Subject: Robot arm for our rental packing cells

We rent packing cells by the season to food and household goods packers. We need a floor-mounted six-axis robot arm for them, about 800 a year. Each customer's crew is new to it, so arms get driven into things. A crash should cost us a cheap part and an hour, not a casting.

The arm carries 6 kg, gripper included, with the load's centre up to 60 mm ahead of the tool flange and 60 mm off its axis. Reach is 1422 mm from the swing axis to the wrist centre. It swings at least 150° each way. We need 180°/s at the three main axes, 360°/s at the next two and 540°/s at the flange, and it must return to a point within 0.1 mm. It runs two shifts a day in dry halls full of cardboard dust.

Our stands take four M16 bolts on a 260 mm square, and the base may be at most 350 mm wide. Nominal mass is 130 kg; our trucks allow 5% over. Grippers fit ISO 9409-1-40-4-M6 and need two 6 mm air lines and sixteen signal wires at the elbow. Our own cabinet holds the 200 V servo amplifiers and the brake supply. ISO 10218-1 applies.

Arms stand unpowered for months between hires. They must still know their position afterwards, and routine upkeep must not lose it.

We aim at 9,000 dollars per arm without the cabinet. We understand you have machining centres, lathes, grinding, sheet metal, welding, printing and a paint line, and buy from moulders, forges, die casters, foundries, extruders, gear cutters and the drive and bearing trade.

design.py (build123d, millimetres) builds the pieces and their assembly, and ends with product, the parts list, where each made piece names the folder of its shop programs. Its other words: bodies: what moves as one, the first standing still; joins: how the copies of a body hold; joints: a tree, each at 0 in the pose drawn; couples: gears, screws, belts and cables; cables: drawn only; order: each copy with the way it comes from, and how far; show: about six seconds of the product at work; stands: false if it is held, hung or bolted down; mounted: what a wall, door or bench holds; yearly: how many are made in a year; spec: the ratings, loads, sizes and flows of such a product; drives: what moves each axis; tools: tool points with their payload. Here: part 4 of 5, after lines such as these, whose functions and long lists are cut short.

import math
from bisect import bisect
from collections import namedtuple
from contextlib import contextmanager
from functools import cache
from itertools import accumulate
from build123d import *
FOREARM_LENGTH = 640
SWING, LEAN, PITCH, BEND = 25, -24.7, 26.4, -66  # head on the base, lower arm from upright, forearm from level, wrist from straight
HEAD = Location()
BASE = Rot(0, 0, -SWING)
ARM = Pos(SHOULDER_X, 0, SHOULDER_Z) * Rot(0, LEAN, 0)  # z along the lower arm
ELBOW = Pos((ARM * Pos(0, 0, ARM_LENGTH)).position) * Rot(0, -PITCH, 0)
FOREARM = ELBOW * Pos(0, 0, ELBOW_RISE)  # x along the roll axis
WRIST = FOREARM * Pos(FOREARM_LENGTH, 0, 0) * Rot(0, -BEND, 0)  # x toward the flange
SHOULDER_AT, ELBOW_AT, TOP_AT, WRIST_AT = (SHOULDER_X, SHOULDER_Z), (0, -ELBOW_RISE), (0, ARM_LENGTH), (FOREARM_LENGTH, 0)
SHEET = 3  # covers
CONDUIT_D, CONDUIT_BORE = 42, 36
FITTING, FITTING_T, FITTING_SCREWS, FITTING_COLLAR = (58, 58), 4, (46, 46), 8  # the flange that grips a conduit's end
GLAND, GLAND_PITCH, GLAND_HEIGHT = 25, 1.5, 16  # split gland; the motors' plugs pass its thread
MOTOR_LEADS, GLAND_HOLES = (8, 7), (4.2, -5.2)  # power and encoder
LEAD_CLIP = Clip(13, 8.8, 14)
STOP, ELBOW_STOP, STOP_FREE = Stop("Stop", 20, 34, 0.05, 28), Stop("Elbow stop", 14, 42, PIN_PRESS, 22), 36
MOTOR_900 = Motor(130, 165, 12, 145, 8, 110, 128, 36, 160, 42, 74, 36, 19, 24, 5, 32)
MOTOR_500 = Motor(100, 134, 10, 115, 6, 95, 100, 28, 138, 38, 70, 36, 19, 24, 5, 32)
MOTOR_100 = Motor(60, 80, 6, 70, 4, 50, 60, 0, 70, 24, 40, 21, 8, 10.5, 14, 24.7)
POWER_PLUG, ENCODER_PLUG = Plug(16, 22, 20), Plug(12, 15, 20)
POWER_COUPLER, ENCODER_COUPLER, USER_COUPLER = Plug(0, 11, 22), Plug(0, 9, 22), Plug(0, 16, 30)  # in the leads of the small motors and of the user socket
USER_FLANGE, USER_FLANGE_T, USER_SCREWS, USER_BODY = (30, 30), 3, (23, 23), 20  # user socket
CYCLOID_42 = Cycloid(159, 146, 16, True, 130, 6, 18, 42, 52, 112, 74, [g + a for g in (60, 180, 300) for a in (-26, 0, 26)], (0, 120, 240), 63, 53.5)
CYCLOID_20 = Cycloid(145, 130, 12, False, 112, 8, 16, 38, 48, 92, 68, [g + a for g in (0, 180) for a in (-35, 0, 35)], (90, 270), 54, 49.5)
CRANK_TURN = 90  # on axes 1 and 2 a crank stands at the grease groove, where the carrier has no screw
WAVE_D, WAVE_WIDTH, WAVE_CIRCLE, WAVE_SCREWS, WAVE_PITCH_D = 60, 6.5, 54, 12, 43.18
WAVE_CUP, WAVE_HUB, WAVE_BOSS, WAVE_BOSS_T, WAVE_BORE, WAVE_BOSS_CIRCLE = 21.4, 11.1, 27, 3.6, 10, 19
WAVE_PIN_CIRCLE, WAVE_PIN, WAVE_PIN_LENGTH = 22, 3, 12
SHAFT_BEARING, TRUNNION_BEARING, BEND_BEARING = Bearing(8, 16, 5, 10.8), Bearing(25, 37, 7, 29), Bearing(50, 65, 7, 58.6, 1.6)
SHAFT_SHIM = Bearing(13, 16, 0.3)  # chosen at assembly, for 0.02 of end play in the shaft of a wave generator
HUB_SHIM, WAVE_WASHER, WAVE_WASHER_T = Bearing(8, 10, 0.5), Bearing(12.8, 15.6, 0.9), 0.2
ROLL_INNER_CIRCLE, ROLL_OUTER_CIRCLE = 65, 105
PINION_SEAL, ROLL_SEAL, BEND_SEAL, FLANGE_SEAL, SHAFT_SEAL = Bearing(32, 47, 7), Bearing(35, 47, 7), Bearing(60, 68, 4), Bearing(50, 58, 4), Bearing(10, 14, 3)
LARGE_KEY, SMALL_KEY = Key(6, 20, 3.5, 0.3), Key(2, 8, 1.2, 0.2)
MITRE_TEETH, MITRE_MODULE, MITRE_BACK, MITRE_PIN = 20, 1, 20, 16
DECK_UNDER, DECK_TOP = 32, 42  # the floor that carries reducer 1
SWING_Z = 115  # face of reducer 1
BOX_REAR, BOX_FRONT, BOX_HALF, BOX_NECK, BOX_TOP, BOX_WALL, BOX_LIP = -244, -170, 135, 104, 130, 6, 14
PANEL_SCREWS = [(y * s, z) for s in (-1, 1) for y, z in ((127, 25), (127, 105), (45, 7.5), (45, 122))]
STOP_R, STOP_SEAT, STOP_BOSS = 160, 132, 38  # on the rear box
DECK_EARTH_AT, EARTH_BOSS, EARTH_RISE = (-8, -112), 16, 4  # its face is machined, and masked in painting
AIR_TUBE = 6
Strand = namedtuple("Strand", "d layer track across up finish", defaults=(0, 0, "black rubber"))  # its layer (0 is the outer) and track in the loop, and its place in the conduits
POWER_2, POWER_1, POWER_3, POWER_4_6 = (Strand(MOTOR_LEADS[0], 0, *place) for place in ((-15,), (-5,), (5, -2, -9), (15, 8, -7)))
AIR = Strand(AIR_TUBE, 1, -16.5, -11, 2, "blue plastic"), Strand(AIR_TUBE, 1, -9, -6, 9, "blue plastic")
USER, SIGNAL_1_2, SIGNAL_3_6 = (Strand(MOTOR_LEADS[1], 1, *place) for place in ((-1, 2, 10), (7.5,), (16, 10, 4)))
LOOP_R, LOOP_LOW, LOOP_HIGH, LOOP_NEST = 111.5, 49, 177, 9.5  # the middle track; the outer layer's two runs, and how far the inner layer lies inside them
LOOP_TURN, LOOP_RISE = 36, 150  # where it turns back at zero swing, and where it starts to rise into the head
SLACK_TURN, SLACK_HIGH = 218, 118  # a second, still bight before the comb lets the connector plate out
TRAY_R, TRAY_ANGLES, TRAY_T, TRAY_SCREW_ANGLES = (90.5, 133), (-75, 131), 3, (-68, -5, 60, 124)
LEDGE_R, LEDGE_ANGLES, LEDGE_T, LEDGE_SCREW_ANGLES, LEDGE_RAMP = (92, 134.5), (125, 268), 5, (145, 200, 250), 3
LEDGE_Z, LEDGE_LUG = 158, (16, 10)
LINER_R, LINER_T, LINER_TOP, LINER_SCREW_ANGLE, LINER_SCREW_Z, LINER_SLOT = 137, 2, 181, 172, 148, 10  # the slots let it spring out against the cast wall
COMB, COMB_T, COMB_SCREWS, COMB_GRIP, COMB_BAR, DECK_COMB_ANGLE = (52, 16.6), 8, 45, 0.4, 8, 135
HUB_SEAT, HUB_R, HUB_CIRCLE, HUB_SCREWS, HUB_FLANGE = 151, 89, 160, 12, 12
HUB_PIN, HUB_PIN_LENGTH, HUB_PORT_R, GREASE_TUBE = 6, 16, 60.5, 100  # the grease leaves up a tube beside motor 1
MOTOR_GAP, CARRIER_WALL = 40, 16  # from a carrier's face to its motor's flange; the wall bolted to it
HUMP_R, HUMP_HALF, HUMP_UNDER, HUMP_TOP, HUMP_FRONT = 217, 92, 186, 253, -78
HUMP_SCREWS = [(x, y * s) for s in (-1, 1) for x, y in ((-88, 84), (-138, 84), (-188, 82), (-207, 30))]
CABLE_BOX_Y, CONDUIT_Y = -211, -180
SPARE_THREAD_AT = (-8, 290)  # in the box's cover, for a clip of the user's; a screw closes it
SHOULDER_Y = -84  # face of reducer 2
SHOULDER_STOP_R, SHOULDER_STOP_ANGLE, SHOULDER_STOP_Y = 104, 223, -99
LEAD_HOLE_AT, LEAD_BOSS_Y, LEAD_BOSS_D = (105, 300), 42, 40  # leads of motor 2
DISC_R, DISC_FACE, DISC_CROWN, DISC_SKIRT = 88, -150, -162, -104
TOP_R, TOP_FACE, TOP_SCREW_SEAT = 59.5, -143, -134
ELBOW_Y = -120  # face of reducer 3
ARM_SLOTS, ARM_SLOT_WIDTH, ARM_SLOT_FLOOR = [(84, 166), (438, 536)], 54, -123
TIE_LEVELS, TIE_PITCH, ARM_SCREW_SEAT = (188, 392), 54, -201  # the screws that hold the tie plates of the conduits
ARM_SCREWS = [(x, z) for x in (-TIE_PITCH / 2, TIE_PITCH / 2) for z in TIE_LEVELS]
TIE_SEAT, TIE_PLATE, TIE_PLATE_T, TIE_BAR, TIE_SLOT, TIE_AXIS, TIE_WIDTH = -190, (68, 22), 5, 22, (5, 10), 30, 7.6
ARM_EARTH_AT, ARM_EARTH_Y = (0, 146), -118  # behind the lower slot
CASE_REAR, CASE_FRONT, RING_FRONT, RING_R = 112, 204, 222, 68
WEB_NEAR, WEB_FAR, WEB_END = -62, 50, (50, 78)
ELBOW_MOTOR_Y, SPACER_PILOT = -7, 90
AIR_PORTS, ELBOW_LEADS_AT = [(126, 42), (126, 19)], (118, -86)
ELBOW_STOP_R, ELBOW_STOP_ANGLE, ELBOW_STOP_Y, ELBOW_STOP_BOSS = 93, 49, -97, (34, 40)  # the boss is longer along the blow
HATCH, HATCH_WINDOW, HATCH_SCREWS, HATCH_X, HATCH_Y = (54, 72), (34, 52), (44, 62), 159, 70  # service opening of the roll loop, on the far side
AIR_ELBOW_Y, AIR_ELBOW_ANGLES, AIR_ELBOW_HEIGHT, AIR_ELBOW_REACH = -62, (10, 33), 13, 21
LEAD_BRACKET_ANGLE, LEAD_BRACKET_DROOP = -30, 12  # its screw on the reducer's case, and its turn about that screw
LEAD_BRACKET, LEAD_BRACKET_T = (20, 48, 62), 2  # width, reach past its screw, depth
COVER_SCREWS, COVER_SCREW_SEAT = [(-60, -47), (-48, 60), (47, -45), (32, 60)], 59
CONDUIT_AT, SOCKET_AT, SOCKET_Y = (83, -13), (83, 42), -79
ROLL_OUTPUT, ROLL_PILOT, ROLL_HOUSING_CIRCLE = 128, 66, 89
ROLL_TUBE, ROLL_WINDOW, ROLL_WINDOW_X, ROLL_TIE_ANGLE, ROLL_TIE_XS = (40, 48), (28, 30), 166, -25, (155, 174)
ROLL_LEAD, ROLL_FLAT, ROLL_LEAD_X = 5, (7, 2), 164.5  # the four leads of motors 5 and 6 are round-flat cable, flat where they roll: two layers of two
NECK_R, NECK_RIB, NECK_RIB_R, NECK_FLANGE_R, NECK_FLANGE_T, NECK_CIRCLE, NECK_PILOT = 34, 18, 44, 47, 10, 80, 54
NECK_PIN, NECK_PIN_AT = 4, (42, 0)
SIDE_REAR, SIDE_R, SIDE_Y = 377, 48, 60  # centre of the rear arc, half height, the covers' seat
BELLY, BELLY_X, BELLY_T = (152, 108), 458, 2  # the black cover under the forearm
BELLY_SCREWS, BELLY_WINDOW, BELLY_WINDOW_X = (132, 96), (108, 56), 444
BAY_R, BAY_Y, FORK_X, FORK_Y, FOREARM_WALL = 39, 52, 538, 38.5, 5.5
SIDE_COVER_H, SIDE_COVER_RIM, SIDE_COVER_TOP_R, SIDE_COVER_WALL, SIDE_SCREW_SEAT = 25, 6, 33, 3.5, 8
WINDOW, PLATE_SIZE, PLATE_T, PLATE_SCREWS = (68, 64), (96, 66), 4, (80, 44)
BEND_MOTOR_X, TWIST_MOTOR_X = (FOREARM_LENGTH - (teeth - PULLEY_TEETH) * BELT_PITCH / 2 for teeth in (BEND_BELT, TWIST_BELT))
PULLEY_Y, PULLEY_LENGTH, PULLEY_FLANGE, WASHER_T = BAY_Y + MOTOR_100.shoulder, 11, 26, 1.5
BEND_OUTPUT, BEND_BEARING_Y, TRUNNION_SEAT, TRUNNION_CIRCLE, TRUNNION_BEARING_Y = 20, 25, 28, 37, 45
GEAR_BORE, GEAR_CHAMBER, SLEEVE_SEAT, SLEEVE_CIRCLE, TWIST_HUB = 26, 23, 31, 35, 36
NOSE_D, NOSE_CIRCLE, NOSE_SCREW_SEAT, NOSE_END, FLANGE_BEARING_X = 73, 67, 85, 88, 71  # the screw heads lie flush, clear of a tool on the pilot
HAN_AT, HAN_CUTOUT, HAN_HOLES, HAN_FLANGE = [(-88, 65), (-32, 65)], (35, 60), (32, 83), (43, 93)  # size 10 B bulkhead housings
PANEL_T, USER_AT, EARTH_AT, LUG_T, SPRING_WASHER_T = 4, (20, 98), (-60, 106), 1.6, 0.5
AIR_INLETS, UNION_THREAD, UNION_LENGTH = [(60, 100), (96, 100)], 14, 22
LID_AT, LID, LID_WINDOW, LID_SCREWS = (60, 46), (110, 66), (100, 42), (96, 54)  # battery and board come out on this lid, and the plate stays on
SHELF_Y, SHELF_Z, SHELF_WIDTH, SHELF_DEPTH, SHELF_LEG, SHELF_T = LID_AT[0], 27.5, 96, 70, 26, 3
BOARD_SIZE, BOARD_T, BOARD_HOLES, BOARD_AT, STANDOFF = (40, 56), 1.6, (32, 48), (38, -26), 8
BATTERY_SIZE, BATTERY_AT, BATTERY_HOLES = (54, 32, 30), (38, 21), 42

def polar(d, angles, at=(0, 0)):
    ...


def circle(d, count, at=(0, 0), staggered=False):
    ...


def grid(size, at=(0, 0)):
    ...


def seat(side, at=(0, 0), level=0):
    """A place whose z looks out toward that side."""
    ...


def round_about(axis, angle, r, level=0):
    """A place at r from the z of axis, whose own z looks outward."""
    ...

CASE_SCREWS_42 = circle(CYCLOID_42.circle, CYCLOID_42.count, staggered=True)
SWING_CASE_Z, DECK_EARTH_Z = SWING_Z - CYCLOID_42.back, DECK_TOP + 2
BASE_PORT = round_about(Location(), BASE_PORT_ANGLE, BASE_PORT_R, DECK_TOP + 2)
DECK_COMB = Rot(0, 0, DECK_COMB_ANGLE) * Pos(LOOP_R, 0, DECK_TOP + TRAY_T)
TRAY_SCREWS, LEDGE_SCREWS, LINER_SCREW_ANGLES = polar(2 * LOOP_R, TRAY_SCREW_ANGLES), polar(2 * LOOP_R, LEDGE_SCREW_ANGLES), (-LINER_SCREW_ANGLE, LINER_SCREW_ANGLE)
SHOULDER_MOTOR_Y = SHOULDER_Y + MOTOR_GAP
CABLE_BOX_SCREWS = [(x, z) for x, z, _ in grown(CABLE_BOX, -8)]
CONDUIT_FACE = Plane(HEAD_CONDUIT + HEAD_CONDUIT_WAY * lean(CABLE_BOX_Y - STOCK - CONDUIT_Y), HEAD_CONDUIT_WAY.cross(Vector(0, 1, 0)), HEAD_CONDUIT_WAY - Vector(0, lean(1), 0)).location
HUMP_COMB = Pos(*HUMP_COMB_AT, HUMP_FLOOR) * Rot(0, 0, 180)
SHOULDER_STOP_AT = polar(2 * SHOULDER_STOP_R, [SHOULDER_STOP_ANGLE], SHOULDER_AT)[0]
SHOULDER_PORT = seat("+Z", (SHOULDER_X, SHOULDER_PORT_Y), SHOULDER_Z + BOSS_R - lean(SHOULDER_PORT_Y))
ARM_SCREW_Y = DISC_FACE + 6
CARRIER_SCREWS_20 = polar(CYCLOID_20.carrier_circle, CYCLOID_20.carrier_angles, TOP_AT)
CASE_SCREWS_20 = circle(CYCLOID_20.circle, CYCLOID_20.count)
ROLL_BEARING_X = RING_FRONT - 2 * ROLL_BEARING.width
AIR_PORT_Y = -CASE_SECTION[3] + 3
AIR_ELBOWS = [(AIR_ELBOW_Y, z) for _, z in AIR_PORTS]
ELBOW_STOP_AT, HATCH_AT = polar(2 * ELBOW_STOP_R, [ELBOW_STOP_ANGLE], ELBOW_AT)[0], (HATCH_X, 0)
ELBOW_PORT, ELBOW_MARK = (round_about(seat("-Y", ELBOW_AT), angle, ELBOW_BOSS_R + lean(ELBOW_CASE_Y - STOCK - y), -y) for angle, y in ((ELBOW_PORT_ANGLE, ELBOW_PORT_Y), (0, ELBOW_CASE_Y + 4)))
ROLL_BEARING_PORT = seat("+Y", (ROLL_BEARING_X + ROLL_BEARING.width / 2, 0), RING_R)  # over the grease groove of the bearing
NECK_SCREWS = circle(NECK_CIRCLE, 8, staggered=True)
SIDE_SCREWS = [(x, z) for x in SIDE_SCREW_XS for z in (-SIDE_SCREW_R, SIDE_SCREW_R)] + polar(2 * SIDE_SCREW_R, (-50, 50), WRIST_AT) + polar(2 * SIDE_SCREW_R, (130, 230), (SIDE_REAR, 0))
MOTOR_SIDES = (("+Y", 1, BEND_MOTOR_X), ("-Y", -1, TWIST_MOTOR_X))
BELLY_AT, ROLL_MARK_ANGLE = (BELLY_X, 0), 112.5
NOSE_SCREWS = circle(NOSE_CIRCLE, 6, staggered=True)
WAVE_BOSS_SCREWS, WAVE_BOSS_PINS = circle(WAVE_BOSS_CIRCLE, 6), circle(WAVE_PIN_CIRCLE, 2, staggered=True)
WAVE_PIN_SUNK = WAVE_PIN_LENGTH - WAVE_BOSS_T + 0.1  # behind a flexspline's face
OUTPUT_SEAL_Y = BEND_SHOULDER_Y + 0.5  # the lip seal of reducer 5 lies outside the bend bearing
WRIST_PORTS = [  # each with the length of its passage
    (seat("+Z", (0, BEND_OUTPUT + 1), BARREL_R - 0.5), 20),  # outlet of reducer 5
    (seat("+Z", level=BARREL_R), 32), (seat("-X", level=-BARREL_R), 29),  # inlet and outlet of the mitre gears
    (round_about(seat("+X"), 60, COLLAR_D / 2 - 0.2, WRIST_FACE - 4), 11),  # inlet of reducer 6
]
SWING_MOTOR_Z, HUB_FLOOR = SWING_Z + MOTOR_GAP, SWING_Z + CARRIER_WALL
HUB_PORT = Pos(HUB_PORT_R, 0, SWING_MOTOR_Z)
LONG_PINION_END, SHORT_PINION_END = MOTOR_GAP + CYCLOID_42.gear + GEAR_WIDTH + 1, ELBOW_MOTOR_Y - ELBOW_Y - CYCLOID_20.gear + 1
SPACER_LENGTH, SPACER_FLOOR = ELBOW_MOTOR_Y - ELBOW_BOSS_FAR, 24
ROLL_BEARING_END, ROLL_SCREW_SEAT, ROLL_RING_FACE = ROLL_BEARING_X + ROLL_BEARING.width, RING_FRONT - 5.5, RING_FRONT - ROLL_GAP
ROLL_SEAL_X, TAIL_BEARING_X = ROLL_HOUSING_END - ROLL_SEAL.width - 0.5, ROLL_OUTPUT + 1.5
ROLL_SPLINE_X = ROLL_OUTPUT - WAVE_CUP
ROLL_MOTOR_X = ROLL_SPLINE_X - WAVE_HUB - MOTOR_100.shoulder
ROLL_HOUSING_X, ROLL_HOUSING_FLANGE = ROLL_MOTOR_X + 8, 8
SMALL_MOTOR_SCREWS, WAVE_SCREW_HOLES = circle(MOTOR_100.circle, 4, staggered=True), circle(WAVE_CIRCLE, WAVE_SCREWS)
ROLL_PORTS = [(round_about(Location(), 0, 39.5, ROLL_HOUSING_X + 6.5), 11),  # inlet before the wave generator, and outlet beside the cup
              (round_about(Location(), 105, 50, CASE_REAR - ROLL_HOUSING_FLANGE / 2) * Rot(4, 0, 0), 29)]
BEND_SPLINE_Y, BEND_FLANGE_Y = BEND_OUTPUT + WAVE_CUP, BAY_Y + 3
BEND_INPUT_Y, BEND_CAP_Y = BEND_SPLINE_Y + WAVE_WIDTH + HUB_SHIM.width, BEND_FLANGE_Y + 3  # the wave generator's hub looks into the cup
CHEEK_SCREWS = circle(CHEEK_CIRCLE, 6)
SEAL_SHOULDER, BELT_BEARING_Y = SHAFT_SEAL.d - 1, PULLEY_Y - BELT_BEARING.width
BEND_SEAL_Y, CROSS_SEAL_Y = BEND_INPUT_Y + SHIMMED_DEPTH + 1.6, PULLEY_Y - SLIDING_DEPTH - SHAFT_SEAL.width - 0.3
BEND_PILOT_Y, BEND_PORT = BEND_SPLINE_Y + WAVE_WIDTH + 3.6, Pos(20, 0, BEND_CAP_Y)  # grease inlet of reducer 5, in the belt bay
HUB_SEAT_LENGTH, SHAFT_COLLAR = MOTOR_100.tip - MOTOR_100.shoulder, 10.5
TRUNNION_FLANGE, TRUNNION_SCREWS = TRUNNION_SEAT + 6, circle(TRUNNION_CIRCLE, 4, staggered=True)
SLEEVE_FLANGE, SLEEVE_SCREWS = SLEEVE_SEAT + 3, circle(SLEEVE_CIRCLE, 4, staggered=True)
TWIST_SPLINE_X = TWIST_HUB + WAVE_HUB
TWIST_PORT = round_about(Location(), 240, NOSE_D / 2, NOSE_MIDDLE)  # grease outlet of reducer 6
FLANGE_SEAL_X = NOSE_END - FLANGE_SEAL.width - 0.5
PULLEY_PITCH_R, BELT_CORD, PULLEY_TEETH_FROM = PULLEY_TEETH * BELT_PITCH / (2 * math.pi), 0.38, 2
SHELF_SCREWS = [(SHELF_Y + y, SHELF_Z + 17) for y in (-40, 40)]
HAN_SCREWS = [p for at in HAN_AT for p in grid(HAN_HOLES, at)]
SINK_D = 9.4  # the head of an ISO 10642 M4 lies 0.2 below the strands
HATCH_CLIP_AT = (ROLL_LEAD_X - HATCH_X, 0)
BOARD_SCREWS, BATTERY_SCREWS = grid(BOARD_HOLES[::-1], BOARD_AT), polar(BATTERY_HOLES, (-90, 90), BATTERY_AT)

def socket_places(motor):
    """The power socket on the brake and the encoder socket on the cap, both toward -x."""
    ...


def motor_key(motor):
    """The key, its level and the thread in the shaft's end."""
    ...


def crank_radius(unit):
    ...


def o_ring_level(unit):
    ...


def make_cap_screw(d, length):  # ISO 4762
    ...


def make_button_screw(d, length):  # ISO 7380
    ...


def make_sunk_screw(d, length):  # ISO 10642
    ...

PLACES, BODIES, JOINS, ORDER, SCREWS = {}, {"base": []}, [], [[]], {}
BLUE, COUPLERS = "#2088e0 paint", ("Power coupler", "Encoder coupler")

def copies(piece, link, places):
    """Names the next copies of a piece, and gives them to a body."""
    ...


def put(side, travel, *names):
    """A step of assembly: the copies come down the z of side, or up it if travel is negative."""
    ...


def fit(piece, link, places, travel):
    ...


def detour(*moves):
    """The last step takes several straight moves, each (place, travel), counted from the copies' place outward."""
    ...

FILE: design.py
@contextmanager
def aside(name, side, travel):
    """What is built on the bench and then put in as one."""
    ORDER.append([])
    yield
    steps = ORDER.pop()
    steps[0] = {"put": steps[0]["put"]}
    ORDER[-1].append({"group": name, "steps": steps})
    put(side, travel, ["@" + name])


def bolt(d, length, link, frame, side, points, level, kind="Screw"):
    name = f"{kind} M{d}x{length}"
    SCREWS[name] = (d, length, kind)
    return fit(name, link, [frame * seat(side, at, level) for at in points], length + 2)


def join(a, b, how="press"):
    JOINS.append([a[0], b[0], how])


def bearing(name, place, travel, outer, inner):
    """Both rings of a bearing, each on its body."""
    rings = copies(f"{name} outer ring", outer, place), copies(f"{name} inner ring", inner, place)
    put(place, travel, *rings)
    return rings


def keyed(key, link, frame, shaft, level):
    fit(f"Key {key.width}x{key.length}", link, frame * seat("+X", (0, level), shaft / 2 - key.sunk) * Rot(0, 0, 90), 10)


def servo(name, motor, link, axis, frame, rotor=None):
    """A motor with the key in its shaft."""
    key, level, *_ = motor_key(motor)
    put(frame, -10, *(copies(f"{name} {part}", link, frame) for part in ("stator", "brake", "encoder")), copies(f"{name} rotor", f"{axis} rotor", rotor or frame))
    keyed(key, f"{axis} rotor", rotor or frame, motor.shaft, level)


def large_motor(name, motor, link, axis, frame, rotor, gear, end, screw, travel):
    with aside(f"{axis} motor", frame, -travel):
        servo(name, motor, link, axis, frame, rotor)
        fit(gear, f"{axis} rotor", rotor, 35)
        bolt(5, screw, f"{axis} rotor", rotor, "+Z", [(0, 0)], end)


def plugs(motor, link, frame):
    for name, place in zip(("Motor plug", "Encoder plug"), socket_places(motor)):
        fit(name, link, frame * place, 7)


def stop(link, place, holder, size=STOP):
    pin = fit(f"{size.name} pin", link, place, size.socket + 5)
    join(pin, [holder])
    join(fit(f"{size.name} buffer", link, place, STOP_FREE + 2), pin)


def dowels(d, length, link, places, travel, holder):
    for place in places:
        join(fit(f"Dowel {d}x{length}", link, place, travel), holder)


def flexspline_dowels(link, unit, holder):
    dowels(WAVE_PIN, WAVE_PIN_LENGTH, link, [unit * Pos(*at, -WAVE_CUP - WAVE_PIN_SUNK) for at in WAVE_BOSS_PINS], 25, holder)


def grease_plugs(link, frame, *places):
    for place in places:
        fit("Grease plug", link, frame * place * Pos(0, 0, -0.2), 8)


def conduit_flange(link, place):
    fit("Conduit flange", link, place, 10)
    bolt(4, 10, link, place, "+Z", grid(FITTING_SCREWS), FITTING_T, "Painted button screw")


def user_socket(link, place):
    fit("User socket", link, place, 14)
    bolt(3, 8, link, place, "+Z", grid(USER_SCREWS), USER_FLANGE_T, "Button screw")
    fit("Socket cap", link, place, 14)


def comb(link, place, *moves, inverted=False):
    """It presses one layer of the loop on the casting, and its bar presses the other into it."""
    top, middle = place * Pos(0, 0, COMB[1]), Pos(0, 0, -COMB_T / 2)
    for piece, edge in (("Harness comb", top * seat("+Y") if inverted else place * seat("-Y")), ("Comb bar", top * seat("-Y"))):
        fit(piece, link, edge * middle, 10)
        detour(*moves)
    bolt(3, 30, link, top, "+Z", circle(COMB_SCREWS, 2), COMB_BAR)


def glide(name, level, thickness, points):
    """An acetal plate in the base, under sunk screws."""
    fit(name, "base", BASE * Pos(0, 0, level), LINER_TOP - level)
    bolt(4, 10, "base", BASE, "+Z", points, level + thickness - (SINK_D - 2.24 * 4) / 2, "Sunk screw")


def cycloid(name, unit, axis, case, case_link, carrier, carrier_link, travel):
    with aside(f"{axis} reducer", case, travel):
        cranks = [copies(f"{name} crank gear", f"{axis} crank {k + 1}", carrier * Rot(0, 0, a) * Pos(crank_radius(unit), 0)) for k, a in enumerate(unit.cranks)]
        put(case, 10, copies(f"{name} case", case_link, case), copies(f"{name} carrier", carrier_link, carrier), *cranks)
        fit(f"{name} O-ring", case_link, case * Pos(0, 0, o_ring_level(unit)), -25)


def end_screw(washer, link, place):
    fit(washer, link, place, 10)
    bolt(3, 8, link, place, "+Z", [(0, 0)], WASHER_T, "Button screw")


def flexspline(name, link, unit, travel):
    fit(f"{name} flexspline", link, unit, travel)
    bolt(5, 12, link, unit, "+Z", WAVE_BOSS_SCREWS, WAVE_BOSS_T - WAVE_CUP)


def earth(link, place, screw):
    """A lug under its own screw, which goes in dry. It lies on a machined face that is masked in painting, or on zinc."""
    fit("Earth lug", link, place, 10)
    fit("Spring washer", link, place * Pos(0, 0, LUG_T), 10)
    bolt(4, screw, link, place, "+Z", [(0, 0)], LUG_T + SPRING_WASHER_T)


def wave_generator(name, link, place, hub_outward=True):
    fit(f"{name} wave generator", link, place, -14 if hub_outward else 14)
    end_screw("Generator washer", link, place * (seat("-Z") if hub_outward else Pos(0, 0, WAVE_HUB)))


def shaft_in(housing, shaft, link, axis, frame, turned, fixed, other, seal_level=None, sliding=False):
    """A wrist shaft in its housing. fixed: the name and level of the bearing that is pressed home; other: the level of the one that lies on a shim, or slides against a wave washer."""
    body, way = f"{axis} shaft", math.copysign(20, other - fixed[1])
    holder = fit(housing, link, frame, 10)
    if seal_level:
        join(fit("Shaft seal", link, frame * Pos(0, 0, seal_level), 15), holder)
    spindle = fit(shaft, body, turned, 70)
    outer, inner = bearing(fixed[0], turned * Pos(0, 0, fixed[1]), -way, link, body)
    join(outer, holder)
    join(inner, spindle)
    washer, size = ("Wave washer", WAVE_WASHER) if sliding else ("Shaft shim", SHAFT_SHIM)
    fit(washer, link, frame * Pos(0, 0, other + (SHAFT_BEARING.width if way < 0 else -size.width)), way)
    outer, inner = bearing("Bearing 688", turned * Pos(0, 0, other), way, link, body)
    join(inner, spindle)
    if not sliding:
        join(outer, holder)
    return holder, spindle


def mitre_gear(link, place, shaft):
    gear = fit("Mitre gear", link, place, -15)
    pin = fit("Spring pin", link, place * seat("+X", (0, MITRE_PIN)), 18)
    join(pin, gear)
    join(pin, shaft)


# Screws other than the earth screws go in with threadlocker. Covers, caps, plugs, the reducers' carriers, the motor spacer and the heads of the pinions' screws get liquid gasket. Neither is drawn
# Each reducer and the mitre pair has a grease inlet on one side and an outlet on the other. Screws that show are painted with the arm.

# Axis 1
HUB = Rot(0, 0, CRANK_TURN)
SWING_UNIT, SWING_MOTOR = Pos(0, 0, SWING_Z), HUB * seat("-Z", level=SWING_MOTOR_Z)  # the motor's sockets look into the cable box
ORDER[0].append({"put": copies("Base", "base", BASE)})
DECK_EARTH = BASE * Pos(*DECK_EARTH_AT, DECK_EARTH_Z) * Rot(0, 0, 200)
fit("Taper plug", "base", BASE * BASE_PORT, 10)
earth("base", DECK_EARTH, 8)
glide("Loop tray", DECK_TOP, TRAY_T, TRAY_SCREWS)
comb("base", BASE * DECK_COMB, (BASE, 35), (BASE * DECK_COMB * seat("-X"), 10), (BASE, 100))
fit("Loop liner", "base", BASE, 130)
for angle in LINER_SCREW_ANGLES:
    bolt(4, 8, "base", BASE * Rot(0, 0, angle), "-X", [(0, LINER_SCREW_Z)], LINER_R - LINER_T, "Button screw")
glide("Loop ledge", LEDGE_Z, LEDGE_T, LEDGE_SCREWS)
cycloid("Reducer 42", CYCLOID_42, "swing", BASE * SWING_UNIT, "base", HUB * SWING_UNIT, "head", 140)
bolt(6, 55, "base", BASE, "-Z", CASE_SCREWS_42, DECK_UNDER)
stop("base", BASE * Pos(-STOP_R, 0, STOP_SEAT), "Base-1")
with aside("head", HEAD, 80):
    fit("Turning head", "head", HEAD, 10)
    stop("head", seat("-Y", SHOULDER_STOP_AT, SHOULDER_STOP_Y), "Turning head-1")
    with aside("hub", HEAD, -20):
        hub = fit("Swing hub", "head", HUB, 10)
        join(hub, fit("Pinion seal", "head", Pos(0, 0, HUB_FLOOR - PINION_SEAL.width - 1), 40))
        dowels(HUB_PIN, HUB_PIN_LENGTH, "head", [Pos(HUB_CIRCLE / 2, 0, HUB_SEAT - HUB_PIN_LENGTH / 2)], 20, hub)
    bolt(8, 25, "head", HEAD, "-Z", circle(HUB_CIRCLE, HUB_SCREWS, staggered=True), HUB_SEAT - HUB_FLANGE)
bolt(10, 30, "head", HUB, "+Z", polar(CYCLOID_42.carrier_circle, CYCLOID_42.carrier_angles), HUB_FLOOR)
fit("Grease tube", "head", HUB * HUB_PORT, 110)
fit("Screw plug", "head", HUB * HUB_PORT * Pos(0, 0, GREASE_TUBE), 10)
large_motor("Motor 500 W", MOTOR_500, "head", "swing", SWING_MOTOR, SWING_MOTOR, "Long pinion", LONG_PINION_END, 80, 520)
bolt(6, 20, "head", SWING_MOTOR, "-Z", circle(MOTOR_500.circle, 4, staggered=True), -MOTOR_500.plate)
fit("Motor plug", "head", SWING_MOTOR * socket_places(MOTOR_500)[0], 170)
fit("Encoder plug", "head", SWING_MOTOR * socket_places(MOTOR_500)[1], 7)
detour((seat("-Y"), 6.5), (HEAD, 280))
comb("head", HUMP_COMB, (HEAD, 70), inverted=True)
conduit_flange("head", CONDUIT_FACE)

# Axis 2
SHOULDER_UNIT = seat("+Y", SHOULDER_AT, SHOULDER_Y) * Rot(0, 0, -CRANK_TURN)
SHOULDER_MOTOR = seat("-Y", SHOULDER_AT, SHOULDER_MOTOR_Y) * Rot(0, 0, CRANK_TURN)  # its sockets look down
ARM_EARTH = ARM * seat("-Y", ARM_EARTH_AT, ARM_EARTH_Y) * Rot(0, 0, 90)
join(["Turning head-1"], fit("Pinion seal", "head", SHOULDER_UNIT * Pos(0, 0, CARRIER_WALL - PINION_SEAL.width - 1), 100))
cycloid("Reducer 42", CYCLOID_42, "shoulder", ARM * seat("+Y", level=SHOULDER_Y), "lower arm", SHOULDER_UNIT, "head", -30)

bolt(10, 30, "head", SHOULDER_UNIT, "+Z", polar(CYCLOID_42.carrier_circle, CYCLOID_42.carrier_angles), CARRIER_WALL)
large_motor("Motor 900 W", MOTOR_900, "head", "shoulder", SHOULDER_MOTOR, SHOULDER_MOTOR, "Long pinion", LONG_PINION_END, 80, 180)
bolt(8, 25, "head", SHOULDER_MOTOR, "-Z", circle(MOTOR_900.circle, 4, staggered=True), -MOTOR_900.plate)
SHOULDER_GLAND = seat("+Y", LEAD_HOLE_AT, LEAD_BOSS_Y) * Rot(0, 0, 60)
fit("Gland", "head", SHOULDER_GLAND, 12)
fit("Taper plug", "head", SHOULDER_PORT * Pos(0, 0, -0.2), 10)
plugs(MOTOR_900, "head", SHOULDER_MOTOR)
put(seat("-Y"), 60, copies("Lower arm", "lower arm", ARM))
bolt(6, 30, "lower arm", ARM, "-Y", CASE_SCREWS_42, ARM_SCREW_Y, "Painted screw")
fit("Screw plug", "lower arm", ARM * seat("-Y", level=DISC_CROWN + 0.5), 10)
earth("lower arm", ARM_EARTH, 8)
for level, slot in zip(TIE_LEVELS, ARM_SLOTS):  # each tie plate goes in through its slot lengthwise, and is then turned across
    place = ARM * seat("+Y", (0, level), TIE_SEAT)
    plate = fit("Tie plate", "lower arm", place, 10)
    detour((ARM, sum(slot) / 2 - level), (place, -40))
    ORDER[-1][-1]["turn"] = {"at": list(place.position), "axis": list(Plane(place).z_dir), "angle": 90}
    bolt(5, 16, "lower arm", ARM, "-Y", [at for at in ARM_SCREWS if at[1] == level], ARM_SCREW_SEAT, "Painted button screw")
    tie = copies("Conduit tie", "lower arm", place)
    ORDER[-1].append({"put": tie, "in_place": "tied"})
    join(tie, plate, "tie")

# Axis 3
ELBOW_UNIT, ELBOW_CARRIER = ELBOW * seat("-Y", level=ELBOW_Y), ARM * seat("-Y", TOP_AT, ELBOW_Y)
ELBOW_MOTOR = ELBOW * seat("-Y", level=ELBOW_MOTOR_Y) * Rot(0, 0, 90)
ELBOW_ROTOR = ARM * seat("-Y", TOP_AT, ELBOW_MOTOR_Y) * Rot(0, 0, CYCLOID_20.cranks[0])
BRACKET_SCREW = polar(CYCLOID_20.circle, [LEAD_BRACKET_ANGLE])
LEAD_HOLDER = ELBOW_UNIT * Pos(*BRACKET_SCREW[0], LEAD_BRACKET_T - CYCLOID_20.front) * Rot(0, 0, LEAD_BRACKET_ANGLE - LEAD_BRACKET_DROOP) * Rot(0, 180, 0) * Pos(-LEAD_BRACKET[1], 0)
ELBOW_GLAND = FOREARM * seat("+Y", ELBOW_LEADS_AT, WEB_FAR)
with aside("elbow", seat("+Y"), 45):
    fit("Elbow housing", "elbow", FOREARM, 10)
    fit("Gland", "elbow", ELBOW_GLAND, 12)
    stop("elbow", FOREARM * seat("-Y", ELBOW_STOP_AT, ELBOW_STOP_Y), "Elbow housing-1", ELBOW_STOP)
    fit("Taper plug", "elbow", FOREARM * ELBOW_PORT * Pos(0, 0, -0.2), 10)
    grease_plugs("elbow", FOREARM, ROLL_BEARING_PORT)
    cycloid("Reducer 20", CYCLOID_20, "elbow", ELBOW_UNIT, "elbow", ELBOW_CARRIER, "lower arm", 40)
    fit("Lead bracket", "elbow", LEAD_HOLDER, -70)
    bolt(6, 35, "elbow", ELBOW_UNIT, "+Z", [p for p in CASE_SCREWS_20 if math.dist(p, BRACKET_SCREW[0]) > 1], -CYCLOID_20.front, "Painted screw")
    bolt(6, 35, "elbow", ELBOW_UNIT, "+Z", BRACKET_SCREW, LEAD_BRACKET_T - CYCLOID_20.front, "Painted screw")
    with aside("spacer", ELBOW_MOTOR, -100):
        join(fit("Motor spacer", "elbow", ELBOW_MOTOR, 10), put(ELBOW_MOTOR, -40, copies("Pinion seal", "elbow", ELBOW_MOTOR * seat("-Z", level=SPACER_FLOOR + PINION_SEAL.width + 1))))
    large_motor("Motor 500 W", MOTOR_500, "elbow", "elbow", ELBOW_MOTOR, ELBOW_ROTOR, "Short pinion", SHORT_PINION_END, 45, 135)
    bolt(6, 65, "elbow", ELBOW_MOTOR, "-Z", circle(MOTOR_500.circle, 4, staggered=True), -MOTOR_500.plate)
    plugs(MOTOR_500, "elbow", ELBOW_MOTOR)
    fit("Painted screw plug", "elbow", [FOREARM * seat("-Y", at, AIR_PORT_Y) for at in AIR_PORTS], 10)
bolt(10, 30, "lower arm", ARM, "-Y", CARRIER_SCREWS_20, TOP_SCREW_SEAT, "Painted screw")
fit("Painted screw plug", "lower arm", ARM * seat("-Y", TOP_AT, TOP_FACE + 3), 10)

# Axis 4
ROLL = FOREARM * seat("+X")
ROLL_UNIT, ROLL_MOTOR = FOREARM * seat("-X", level=ROLL_SPLINE_X), ROLL * Pos(0, 0, ROLL_MOTOR_X)
bearing("Roll bearing", ROLL * Pos(0, 0, ROLL_BEARING_X), 25, "elbow", "forearm")
with aside("roll shaft", ROLL, 100):
    roll_shaft = fit("Roll shaft", "forearm", ROLL, 10)
    flexspline_dowels("forearm", ROLL_UNIT, roll_shaft)
    dowels(NECK_PIN, 12, "forearm", [ROLL * Pos(*NECK_PIN_AT, RING_FRONT - 7)], 12, roll_shaft)
    join(put(ROLL * seat("-Y"), 15, copies("Edge strip", "forearm", ROLL)), roll_shaft, "snap")
bolt(5, 20, "forearm", ROLL, "+Z", circle(ROLL_INNER_CIRCLE, 8), ROLL_SCREW_SEAT)
fit("Roll ring", "elbow", ROLL, 30)
bolt(5, 35, "elbow", ROLL, "+Z", circle(ROLL_OUTER_CIRCLE, 8), ROLL_SCREW_SEAT, "Painted screw")
with aside("roll housing", ROLL, -40):
    join(fit("Roll gear housing", "elbow", ROLL, 10), put(ROLL, 15, copies("Roll seal", "elbow", ROLL * Pos(0, 0, ROLL_SEAL_X))))
    grease_plugs("elbow", ROLL, *(place for place, _ in ROLL_PORTS))
join(bearing("Tail bearing", ROLL * Pos(0, 0, TAIL_BEARING_X), -50, "elbow", "forearm")[1], roll_shaft)
bolt(5, 18, "elbow", ROLL, "-Z", circle(ROLL_HOUSING_CIRCLE, 4, staggered=True), CASE_REAR - ROLL_HOUSING_FLANGE)
flexspline("Wave set 80", "forearm", ROLL_UNIT, 50)
fit("Wave set 80 circular spline", "elbow", ROLL_UNIT, 25)
bolt(3, 12, "elbow", ROLL_UNIT, "+Z", WAVE_SCREW_HOLES, WAVE_WIDTH)
with aside("roll motor", ROLL, -35):
    servo("Motor 100 W", MOTOR_100, "elbow", "roll", ROLL_MOTOR)
    fit("Roll motor ring", "elbow", ROLL, 35)
    wave_generator("Wave set 80", "roll rotor", ROLL_UNIT)
bolt(4, 20, "elbow", ROLL_MOTOR, "-Z", SMALL_MOTOR_SCREWS, -MOTOR_100.plate)
AIR_FITTINGS = [FOREARM * seat("-X", at, CASE_REAR) * Rot(0, 0, -angle) for at, angle in zip(AIR_ELBOWS, AIR_ELBOW_ANGLES)]
fit("Air elbow", "elbow", AIR_FITTINGS, 10)
ROLL_COUPLERS = [(46, y, -41) for y in (-7, 7)]
for name, at in zip(COUPLERS, ROLL_COUPLERS):
    fit(name, "elbow", FOREARM * Pos(*at) * seat("-X"), 10)
USER_COUPLER_PLACE = seat("+Y", (65, 50), -6)
put(FOREARM, 20, copies("User coupler", "elbow", FOREARM * USER_COUPLER_PLACE))
with aside("motor cover", ROLL, -130):  # the socket's pigtail is plugged to the coupler while the cover is held back
    fit("Motor cover", "elbow", FOREARM, 10)
    user_socket("elbow", FOREARM * seat("-Y", SOCKET_AT, SOCKET_Y))
bolt(5, 60, "elbow", FOREARM, "-X", COVER_SCREWS, COVER_SCREW_SEAT, "Painted screw")
COVER_FACE, HATCH_PLACE = FOREARM * seat("-Y", CONDUIT_AT, SOCKET_Y), FOREARM * seat("+Y", HATCH_AT, HATCH_Y)
conduit_flange("elbow", COVER_FACE)
tie = copies("Lead tie", "forearm", round_about(ROLL, ROLL_TIE_ANGLE, 0))  # the leads are laid and tied through the service opening
ORDER[-1].append({"put": tie, "in_place": "tied"})
join(tie, roll_shaft, "tie")
HATCH_CLIP = HATCH_PLACE * Pos(*HATCH_CLIP_AT) * Rot(0, 180, 0)
with aside("hatch", HATCH_PLACE, 25):
    fit("Roll hatch", "elbow", HATCH_PLACE, 10)
    fit("Lead clip", "elbow", HATCH_CLIP, 10)
    bolt(5, 6, "elbow", HATCH_CLIP, "+Z", [(LEAD_CLIP.reach, 0)], LEAD_CLIP.legs, "Button screw")
bolt(4, 10, "elbow", HATCH_PLACE, "+Z", grid(HATCH_SCREWS), SHEET, "Painted button screw")

# Axes 5 and 6
TWIST, FAR, NEAR = WRIST * seat("+X"), seat("+Y"), seat("-Y")
FORK = FOREARM * Pos(FOREARM_LENGTH, 0)
TWIST_UNIT, BEND_UNIT = WRIST * seat("-X", level=TWIST_SPLINE_X), Pos(0, BEND_SPLINE_Y) * FAR
CROSS = WRIST * NEAR * Rot(0, 0, 4.5 * 360 / MITRE_TEETH)  # a gap of its mitre gear faces the other's tooth
BELT_Y = PULLEY_Y + (PULLEY_TEETH_FROM + PULLEY_LENGTH) / 2
with aside("forearm", ROLL, 20):
    fit("Forearm", "forearm", FOREARM, 10)
    with aside("wrist", ROLL, 110):
        flexspline_dowels("wrist", WRIST * BEND_UNIT, fit("Wrist body", "wrist", WRIST, 10))
        grease_plugs("wrist", WRIST, *(place for place, _ in WRIST_PORTS))
        with aside("twist input", TWIST, 50):
            sleeve, shaft = shaft_in("Bearing sleeve", "Twist shaft", "wrist", "twist", TWIST, TWIST, ("Bearing 688", MITRE_BACK), TWIST_HUB - SHAFT_BEARING.width)
            keyed(SMALL_KEY, "twist shaft", TWIST, SHAFT_BEARING.bore, TWIST_HUB + HUB_SEAT_LENGTH / 2)
            mitre_gear("twist shaft", TWIST, shaft)
        bolt(3, 8, "wrist", TWIST, "+Z", SLEEVE_SCREWS, SLEEVE_FLANGE)
        wave_generator("Wave set 50", "twist shaft", TWIST_UNIT)
        with aside("nose", TWIST, 25):
            fit("Twist housing", "wrist", TWIST, 10)
            grease_plugs("wrist", TWIST, TWIST_PORT)
            with aside("flange", TWIST, 25):
                flange = fit("Tool flange", "flange", TWIST, 10)
                flexspline_dowels("flange", TWIST_UNIT, flange)
                join(bearing("Flange bearing", TWIST * Pos(0, 0, FLANGE_BEARING_X), -20, "wrist", "flange")[1], flange)
                fit("Clamp ring", "flange", TWIST, -10)
            flexspline("Wave set 50", "flange", TWIST_UNIT, 35)
            fit("Wave set 50 circular spline", "wrist", TWIST_UNIT, 15)
            bolt(3, 12, "wrist", TWIST_UNIT, "+Z", WAVE_SCREW_HOLES, WAVE_WIDTH)
        join(fit("Seal ring", "wrist", TWIST, 20), put(TWIST, 15, copies("Flange seal", "wrist", TWIST * Pos(0, 0, FLANGE_SEAL_X))))
        bolt(3, 50, "wrist", TWIST, "+Z", NOSE_SCREWS, NOSE_SCREW_SEAT)
        join(bearing("Bend bearing", WRIST * FAR * Pos(0, 0, BEND_BEARING_Y), 15, "wrist", "forearm")[0], ["Wrist body-1"])
        join(fit("Bend seal", "wrist", WRIST * FAR * Pos(0, 0, OUTPUT_SEAL_Y), 15), ["Wrist body-1"])
    with aside("trunnion", NEAR, 70):
        trunnion, shaft = shaft_in("Trunnion", "Cross shaft", "wrist", "cross", WRIST * NEAR, CROSS, ("Bearing 688", MITRE_BACK), PULLEY_Y - SHAFT_BEARING.width, CROSS_SEAL_Y, sliding=True)
        keyed(SMALL_KEY, "cross shaft", CROSS, SHAFT_BEARING.bore, PULLEY_Y + HUB_SEAT_LENGTH / 2)
        mitre_gear("cross shaft", CROSS, shaft)
    bolt(4, 14, "wrist", WRIST * NEAR, "+Z", TRUNNION_SCREWS, TRUNNION_FLANGE)
    outer, inner = bearing("Bearing 6805", FORK * NEAR * Pos(0, 0, TRUNNION_BEARING_Y), 40, "forearm", "wrist")
    join(inner, trunnion)
    fit("Shim", "forearm", FORK * NEAR * Pos(0, 0, BAY_Y), 40)
    join(outer, fit("Cheek plate", "forearm", FORK * NEAR, 40))
    bolt(3, 10, "forearm", FORK * NEAR, "+Z", CHEEK_SCREWS, BAY_Y + 4)
    flexspline("Wave set 80", "wrist", WRIST * BEND_UNIT, 50)
    fit("Bend gear housing", "forearm", FORK * FAR, 40)
    fit("Wave set 80 circular spline", "forearm", FORK * BEND_UNIT, 25)
    bolt(3, 12, "forearm", FORK * BEND_UNIT, "+Z", WAVE_SCREW_HOLES, WAVE_WIDTH)
    with aside("bend input", FAR, 30):
        shaft_in("Bend bearing cap", "Bend shaft", "forearm", "bend", FORK * FAR, FORK * FAR, ("Bearing 608", BELT_BEARING_Y), BEND_INPUT_Y, BEND_SEAL_Y)
        grease_plugs("forearm", FORK * FAR, BEND_PORT)
        fit("Hub shim", "bend shaft", FORK * BEND_UNIT * Pos(0, 0, WAVE_WIDTH), -14)
        for level in (BEND_INPUT_Y - HUB_SEAT_LENGTH / 2, PULLEY_Y + HUB_SEAT_LENGTH / 2):
            keyed(SMALL_KEY, "bend shaft", FORK * FAR, SHAFT_BEARING.bore, level)
        wave_generator("Wave set 80", "bend shaft", FORK * BEND_UNIT * seat("-Z", level=WAVE_WIDTH), False)
    bolt(3, 12, "forearm", FORK * FAR, "+Z", CHEEK_SCREWS, BEND_CAP_Y)
    for (side, way, x), axis, driven, wheel in zip(MOTOR_SIDES, ("bend", "twist"), ("bend shaft", "cross shaft"), (FORK * FAR, CROSS)):
        motor = FOREARM * seat(side, (x, 0), way * BAY_Y)
        with aside(f"{axis} motor", motor, 105):
            servo("Motor 100 W", MOTOR_100, "forearm", axis, motor)
            fit("Motor plate", "forearm", motor, 30)
            bolt(4, 10, "forearm", motor, "-Z", SMALL_MOTOR_SCREWS, -MOTOR_100.plate)
        bolt(4, 10, "forearm", motor, "+Z", grid(PLATE_SCREWS), PLATE_T)
        pulleys = ((f"{axis} rotor", motor * Pos(0, 0, MOTOR_100.shoulder)), (driven, wheel * Pos(0, 0, PULLEY_Y)))
        for link, place in pulleys:
            fit("Pulley", link, place, 15)
        fit(f"{axis.capitalize()} belt", "forearm", FOREARM * seat(side, (x, 0), way * BELT_Y), 15)
        for link, place in pulleys:
            end_screw("Pulley flange", link, place * Pos(0, 0, PULLEY_LENGTH))
for rib in (0, 90, 180, 270):  # each pair of screws is brought in sideways, along its rib
    bolt(5, 20, "forearm", ROLL * Rot(0, 0, rib), "+Z", [NECK_SCREWS[-1], NECK_SCREWS[0]], RING_FRONT + NECK_FLANGE_T, "Painted screw")
    detour((ROLL, 22), (ROLL * Rot(0, 0, rib) * seat("+X"), 150))
WRIST_COUPLERS = [(x - 8, -way * y, -41) for _, way, x in MOTOR_SIDES for y in (7, 21)]  # power and encoder of motor 5, then of motor 6
for name, at in zip(2 * COUPLERS, WRIST_COUPLERS):
    put(FOREARM, -20, copies(name, "forearm", FOREARM * Pos(*at) * seat("+X")))
BELLY_PLACE = FOREARM * seat("-Z", BELLY_AT, -SIDE_R)
fit("Bottom cover", "forearm", BELLY_PLACE, 10)
bolt(4, 8, "forearm", BELLY_PLACE, "+Z", grid(BELLY_SCREWS), BELLY_T, "Button screw")
for side, way, _ in MOTOR_SIDES:
    fit("Side cover", "forearm", FOREARM * seat(side, level=way * SIDE_Y), 30)
    bolt(4, 16, "forearm", FOREARM, side, SIDE_SCREWS, way * (SIDE_Y + SIDE_SCREW_SEAT), "Painted screw")

# Connector plate and the covers of the head
PANEL = BASE * seat("+X", level=BOX_REAR - PANEL_T)
SHELF = BASE * Pos(BOX_REAR - PANEL_T, SHELF_Y, SHELF_Z)
PANEL_EARTH = PANEL * Pos(*EARTH_AT, PANEL_T) * Rot(0, 0, -90)
BOARD = SHELF * Pos(*BOARD_AT, SHELF_T + STANDOFF) * Rot(0, 0, -90)
with aside("panel", PANEL, -70):
    fit("Connector plate", "base", PANEL, 10)
    for name, at in zip(("Heavy connector", "Encoder connector"), HAN_AT):
        fit(name, "base", PANEL * seat("-Z", at), 20)
    bolt(4, 8, "base", PANEL, "-Z", HAN_SCREWS, -4)
    user_socket("base", PANEL * seat("-Z", USER_AT))
    fit("Air union", "base", [PANEL * seat("-Z", at) for at in AIR_INLETS], 25)
    fit("Union nut", "base", [PANEL * Pos(*at, PANEL_T) for at in AIR_INLETS], 20)
    earth("base", PANEL_EARTH, 6)
bolt(5, 10, "base", BASE, "-X", PANEL_SCREWS, BOX_REAR - PANEL_T)
with aside("battery", PANEL, -75):
    fit("Battery lid", "base", PANEL * Pos(0, 0, -SHEET), 10)
    put(PANEL, 10, copies("Battery shelf", "base", SHELF))
    bolt(3, 6, "base", PANEL, "+Z", SHELF_SCREWS, SHELF_T)
    fit("Standoff", "base", [SHELF * Pos(*at, SHELF_T) for at in BOARD_SCREWS], 8)
    fit("Battery board", "base", BOARD, 10)
    bolt(3, 6, "base", BOARD, "+Z", grid(BOARD_HOLES), BOARD_T)
    fit("Battery", "base", SHELF * Pos(*BATTERY_AT, SHELF_T), 10)
    bolt(3, 5, "base", SHELF, "+Z", BATTERY_SCREWS, SHELF_T + 2)
bolt(4, 8, "base", PANEL, "-Z", grid(LID_SCREWS, LID_AT), -SHEET)
fit("Head top cover", "head", Pos(0, 0, HUMP_TOP), 10)
bolt(5, 10, "head", HEAD, "+Z", HUMP_SCREWS, HUMP_TOP + SHEET, "Painted button screw")
fit("Head side cover", "head", seat("-Y", level=CABLE_BOX_Y), 10)
bolt(5, 10, "head", HEAD, "-Y", [*CABLE_BOX_SCREWS, SPARE_THREAD_AT], CABLE_BOX_Y - SHEET, "Painted button screw")


def placed(piece, shape):
    return [place * shape for place in PLACES[piece]]


def screw_kind(kind):
    return ("ISO7380", make_button_screw) if "utton" in kind else ("ISO10642", make_sunk_screw) if "Sunk" in kind else ("ISO4762", make_cap_screw)


def screws(name):
    d, length, kind = SCREWS[name]
    return placed(name, screw_kind(kind)[1](d, length))


# ---------------------------------------------------------------- harness
def cable(d, *runs, finish="black rubber"):
    """A smooth cable through runs of (body, frame, points). Where a place stands for a point, the cable runs along its z."""
    links, places, held = zip(*((link, frame * (p if isinstance(p, Location) else Pos(*p)), isinstance(p, Location)) for link, frame, some in runs for p in some))
    chords = [b.position - a.position for a, b in zip(places, places[1:])]
    ways = [chords[0], *(a.normalized() * b.length + b.normalized() * a.length for a, b in zip(chords, chords[1:])), chords[-1]]
    ways = [(Plane(place).z_dir * Plane(place).z_dir.dot(way) if fixed else way).normalized() for place, way, fixed in zip(places, ways, held)]
    return {"d": d, "finish": finish, "through": [[link, list(place.position), list(way)] for link, place, way in zip(links, places, ways)]}


def round_z(r, level, *angles):
    """Places along a circle about z."""
    return [Rot(0, 0, angle) * seat("+Y", (r, level)) for angle in angles]


def beside(point, x=0, y=0, z=0):
    return tuple(Vector(point) + Vector(x, y, z))


def plug_end(motor, frame, k):
    """Where a lead leaves a motor's power or encoder plug."""
    return frame * socket_places(motor)[k] * Pos(0, 0, POWER_PLUG.length)


def gland_way(gland, k):
    return [gland * Pos(GLAND_HOLES[k], 0, z) for z in (GLAND_HEIGHT, -8)]


def clip_way(place, clip, across, up):
    return place * seat("+Y", (across, clip.height + up))


def coupler_end(at, way):
    return seat("+X", at[1:], at[0] + way * POWER_COUPLER.length / 2)


def mouth(x, z):
    """A place in the end of the second conduit."""
    return seat("-Y", (CONDUIT_AT[0] + x, CONDUIT_AT[1] + z), SOCKET_Y - 2)


ROLL_LOOP, ROLL_BIGHT, AIR_LOOP, USER_LOOP = (ROLL_TUBE[1] / 2, 60), 110, 96, 102  # the first: the faces between which the flat leads roll
INSERT_X, UNION_X = BOX_REAR - PANEL_T + 16, BOX_REAR - PANEL_T + UNION_LENGTH
ARM_MOUTHS = [seat("+Z", (0, TIE_SEAT + TIE_AXIS), z) for z in (TIE_LEVELS[0] + 36, TIE_LEVELS[1] - 36)]
EARTH = Strand(3, 0, 0, -10, -7, "green plastic")
SIGNAL_BRANCH, EARTH_BRANCH = (-45, -73, 209), (-6, -111, 240)


def in_conduit(strand):
    return CONDUIT_FACE * Pos(strand.across, strand.up, 2)


def bight(r, turn, way, low, high):
    """Three points of a half turn that stands on a circle about z, and bulges toward larger angles if way is 1."""
    return [(*polar(2 * r, [turn + way * math.degrees(x / r)])[0], z) for x, z in polar(high - low, (-45, 0, 45), (0, (low + high) / 2))]

def base_run(strand, start, before, after):
    """From the connector plate round the still bight to the comb on the deck, through the loop to the comb in the hump, and on."""
    r, nest, turn = LOOP_R + strand.track, LOOP_NEST * strand.layer, LOOP_TURN + SWING / 2
    low, high, top = LOOP_LOW + nest, LOOP_HIGH - nest, SLACK_HIGH - nest
    slack = [*round_z(r, top, SLACK_TURN), *bight(r, SLACK_TURN, 1, low, top)[::-1], *round_z(r, low, SLACK_TURN, 190, 162, DECK_COMB_ANGLE)]
    held = HUMP_COMB * seat("+Y", (strand.track, COMB[1] + DECK_TOP + TRAY_T - low))
    rise = (*polar(2 * r, [LOOP_RISE + 22])[0], (high + held.position.Z) / 2 + 1)
    return cable(strand.d, ("base", BASE, [seat("+X", *start), *before, *slack, *round_z(r, low, 106, 77, turn)]),
                 ("head", BASE, [*bight(r, turn, -1, low, high), *round_z(r, high, turn)]), ("head", HEAD, [*round_z(r, high, 55, 87, 118, LOOP_RISE), rise, held, *after]), finish=strand.finish)


def earth_run(link, frame, lug, *way):
    return cable(EARTH.d, (link, frame, way), (link, HEAD, [lug * seat("+X", (0, 2.2), 14)]), finish=EARTH.finish)


def head_run(*points):
    """From the encoder cable of motors 1 and 2, in the head, to the plug of one of them."""
    return cable(MOTOR_LEADS[1], ("head", HEAD, [SIGNAL_BRANCH, *points]))


def elbow_run(k, loop, *points):
    """From a plug of motor 3 in an open loop to the gland, and through the housing to the second conduit. The power lead passes the lead bracket."""
    return cable(MOTOR_LEADS[k], ("elbow", HEAD, [plug_end(MOTOR_500, ELBOW_MOTOR, k)]), ("elbow", ELBOW, loop), ("elbow", HEAD, gland_way(ELBOW_GLAND, k)), ("elbow", FOREARM, points))


def air_run(k, x, *start):
    """From the second conduit round motor 4 to an air port. The turn lets the motor cover be drawn back."""
    loop = [(x, y, z) for y, z in polar(AIR_LOOP, (270, 315, 0, 45, 88))]
    end = [AIR_FITTINGS[k] * seat("+X", (0, AIR_ELBOW_HEIGHT), AIR_ELBOW_REACH + out) for out in (0, -6)]
    return cable(AIR_TUBE, ("elbow", FOREARM, [*start, *loop]), ("elbow", HEAD, end), finish=AIR[k].finish)


def user_run(start, pigtail):
    """From the second conduit round motor 4 to the coupler, and from there to the socket. The turn lets the motor cover be drawn back, and the coupler frees it."""
    ends = [USER_COUPLER_PLACE * Pos(0, 0, way * USER_COUPLER.length / 2) for way in (1, -1)]
    loop = [(USER_COUPLER_PLACE.position.X, y, z) for y, z in polar(USER_LOOP, (250, 290, 330, 10, 45))]
    return [cable(USER.d, ("elbow", FOREARM, way)) for way in ([*start, *loop, ends[0]], [ends[1], *pigtail, seat("-Y", SOCKET_AT, SOCKET_Y + 10)])]


def roll_run(k, *window):
    """Round, as far as the clip on the hatch. Flat, along the wall and back round the roll shaft, bent to 7.5 thicknesses or more, and past its tie to its window. Round again, along the neck to its coupler."""
    row, layer, (_, y, z), (wide, thick) = k // 2 - 0.5, k % 2 - 0.5, WRIST_COUPLERS[k], ROLL_FLAT
    x, turn, (across, up) = ROLL_LEAD_X + row * (wide + 0.5), ROLL_BIGHT - 5 * (k % 2), (v * (ROLL_LEAD + 0.2) for v in (row, layer))
    inner, outer = (r + way * (layer + 1) * thick for r, way in zip(ROLL_LOOP, (1, -1)))
    start = [mouth(5 - up, 4 + across), beside((111, -56, -8), 0, up, across), beside((128, -56, -10), across / 2, up, across), beside((168, -32, -46), across, up / 2, up)]
    clip = [clip_way(HATCH_CLIP, LEAD_CLIP, -across, up) * Pos(0, 0, past) for past in (0, -8)]
    half_turn = [(*p, x) for p in polar(outer - inner, (turn + angle for angle in (45, 90, 135)), polar(outer + inner, [turn])[0])]
    shaft = [*round_z(inner, x, turn, 75, 40, 5, ROLL_TIE_ANGLE), *round_z(inner + 1.3, x, -52)]  # it rises over the edge strip
    entry = Plane(window[0], z_dir=Vector(window[1]) - shaft[-1].position).location
    neck = [seat("+X", (0.45 * y, 4 - 8 * (k % 2)), 290), (360, 0.8 * y, -22), *([seat("+X", (y, z), TWIST_MOTOR_X)] if k < 2 else []), coupler_end(WRIST_COUPLERS[k], -1)]
    return [cable(ROLL_LEAD, ("elbow", FOREARM, start), ("elbow", ROLL, round_z(52 - up, ROLL_LEAD_X + across, 285, 320)), ("elbow", HEAD, clip)),
            cable(thick, ("elbow", HEAD, clip[1:]), ("elbow", ROLL, [*round_z(outer, x, 42, 76, turn), *half_turn[:2]]), ("forearm", ROLL, [half_turn[2], *shaft, entry])),
            cable(ROLL_LEAD, ("forearm", ROLL, [entry, *window[1:]]), ("forearm", FOREARM, neck))]


def wrist_lead(k):
    """From a coupler up to motor 5 or 6."""
    (_, y, z), motor = WRIST_COUPLERS[k], (BEND_MOTOR_X, TWIST_MOTOR_X)[k // 2]
    bend = [(u, y, v) for u, v in polar(6 * ROLL_LEAD, (-45, -10, 25, 48), (motor + (15, 4)[k % 2], z + 3 * ROLL_LEAD))]
    return cable(ROLL_LEAD, ("forearm", FOREARM, [coupler_end(WRIST_COUPLERS[k], 1), *bend]))


# Leads branch off the harness in the head's box and in the motor cover. The branches and the tie at the lead bracket are not drawn
CABLES = [
    base_run(POWER_1, ((-94, 62), INSERT_X), [(-186, -67, 60), (-151, -39, 92), (-125, -37, 105)],
             [(-93, -61, 215), (-46, -77, 231), (-31, -94, 240), (-28, -176, 247), (5, -204, 291), (27, -149, 309), plug_end(MOTOR_500, SWING_MOTOR, 0)]),
    base_run(POWER_2, ((-82, 62), INSERT_X), [(-192, -73, 73), (-158, -33, 94), (-116, -30, 112)],
             [(-76, -61, 223), (-63, -62, 229), (3, -56, 232), (45, -49, 251), (81, -22, 282), *gland_way(SHOULDER_GLAND, 0)[::-1], (127, 95, 315), plug_end(MOTOR_900, SHOULDER_MOTOR, 0)]),
    base_run(POWER_3, ((-82, 76), INSERT_X), [(-189, -69, 95), (-161, -52, 102), (-123, -46, 107)], [(-106, -65, 222), (-57, -81, 228), (-15, -108, 234), (24, -160, 263), in_conduit(POWER_3)]),
    base_run(POWER_4_6, ((-94, 76), INSERT_X), [(-191, -83, 92), (-160, -60, 94), (-127, -54, 106)], [(-114, -66, 214), (-58, -81, 218), (-17, -120, 234), (18, -165, 272), in_conduit(POWER_4_6)]),
    base_run(SIGNAL_1_2, ((-27, 72), INSERT_X), [(-183, -28, 66), (-145, -24, 77), (-118, -39, 95)], [(-110, -61, 208), (-65, -71, 206), SIGNAL_BRANCH]),
    base_run(SIGNAL_3_6, ((-37, 72), INSERT_X), [(-199, -42, 77), (-148, -35, 74), (-120, -48, 93)], [(-108, -72, 207), (-59, -81, 209), (-26, -132, 233), (10, -173, 261), in_conduit(SIGNAL_3_6)]),
    base_run(USER, (USER_AT, BOX_REAR + 6), [(-195, 30, 99), (-139, 22, 92), (-112, -7, 94)], [(-99, -57, 205), (-63, -68, 214), (-4, -122, 226), (13, -173, 248), in_conduit(USER)]),
    base_run(AIR[0], (AIR_INLETS[1], UNION_X), [(-182, 88, 99), (-133, 53, 98), (-104, 8, 102)], [(-86, -52, 203), (-69, -58, 209), (2, -79, 226), (29, -161, 255), in_conduit(AIR[0])]),
    base_run(AIR[1], (AIR_INLETS[0], UNION_X), [(-184, 57, 98), (-136, 36, 97), (-108, -2, 101)], [(-83, -61, 203), (-49, -64, 206), (9, -116, 220), (28, -171, 256), in_conduit(AIR[1])]),
    cable(EARTH.d, ("head", HEAD, [EARTH_BRANCH, (29, -155, 264), in_conduit(EARTH)]), finish=EARTH.finish),  # of the lower arm, from the earth core of motor 3's cable
    earth_run("base", BASE, PANEL_EARTH, seat("+X", (-76, 40), INSERT_X), (-214, -70, 44), (-214, -60, 62), (-232, -60, 78)),
    earth_run("base", BASE, DECK_EARTH, seat("+X", (-98, 42), INSERT_X), (-200, -92, 30), (-186, -40, 22), (-165, -8, 40), (-139, -22, 58), (-106, -83, 66), (-62, -120, 62)),
    *(cable(2, ("base", SHELF, [seat("+Y", (52 + x, 24), BATTERY_AT[1] - BATTERY_SIZE[1] / 2), (52 + x, -12, 30), seat("+Z", (BOARD_AT[0] + 15, BOARD_AT[1] - x), 19)]), finish=colour)  # battery
      for x, colour in ((-1.25, "red plastic"), (1.25, "black plastic"))),
    cable(3, ("base", SHELF, [seat("+Z", (BOARD_AT[0] - 17, BOARD_AT[1]), 19), (35, -29, 40), (69, -41, 27), (70, -60, -2), (53, -79, -3), (39, -88, 9)]),  # backup supply, with slack for the lid
          ("base", BASE, [seat("+X", (HAN_AT[1][0], 48), INSERT_X)]), finish="red plastic"),
    head_run((-41, -108, 209), (-45, -154, 232), (-34, -164, 264), (1, -124, 295), plug_end(MOTOR_500, SWING_MOTOR, 1)),
    head_run((-7, -71, 235), (38, -51, 269), (82, -19, 302), *gland_way(SHOULDER_GLAND, 1)[::-1], (124, 119, 331), plug_end(MOTOR_900, SHOULDER_MOTOR, 1)),
    # The conduits are soft polyurethane bellows hose, rated to bend at R50. The shoulder's is 385 long from flange to tie: 8% of slack where these lie farthest apart, at 37 degrees of lean.
    # It lies at about R100 in the middle of the range, R60 at 155 degrees and R53 at -90, which is 6.6 diameters of its thickest strand.
    cable(CONDUIT_D, ("head", HEAD, [CONDUIT_FACE * Pos(0, 0, z) for z in (2, FITTING_T + FITTING_COLLAR)] + [(106, -186, 374), (129, -204, 403), (153, -226, 464)]),
          ("lower arm", ARM, [(20, -224, 56), (9, -205, 105), (1, -181, 133), ARM_MOUTHS[0] * Pos(0, 0, -36), ARM_MOUTHS[0]])),
    *(cable(s.d, ("lower arm", ARM, [end * Pos(s.across, s.up) for end in ARM_MOUTHS]), finish=s.finish) for s in (POWER_3, POWER_4_6, SIGNAL_3_6, USER, *AIR)),
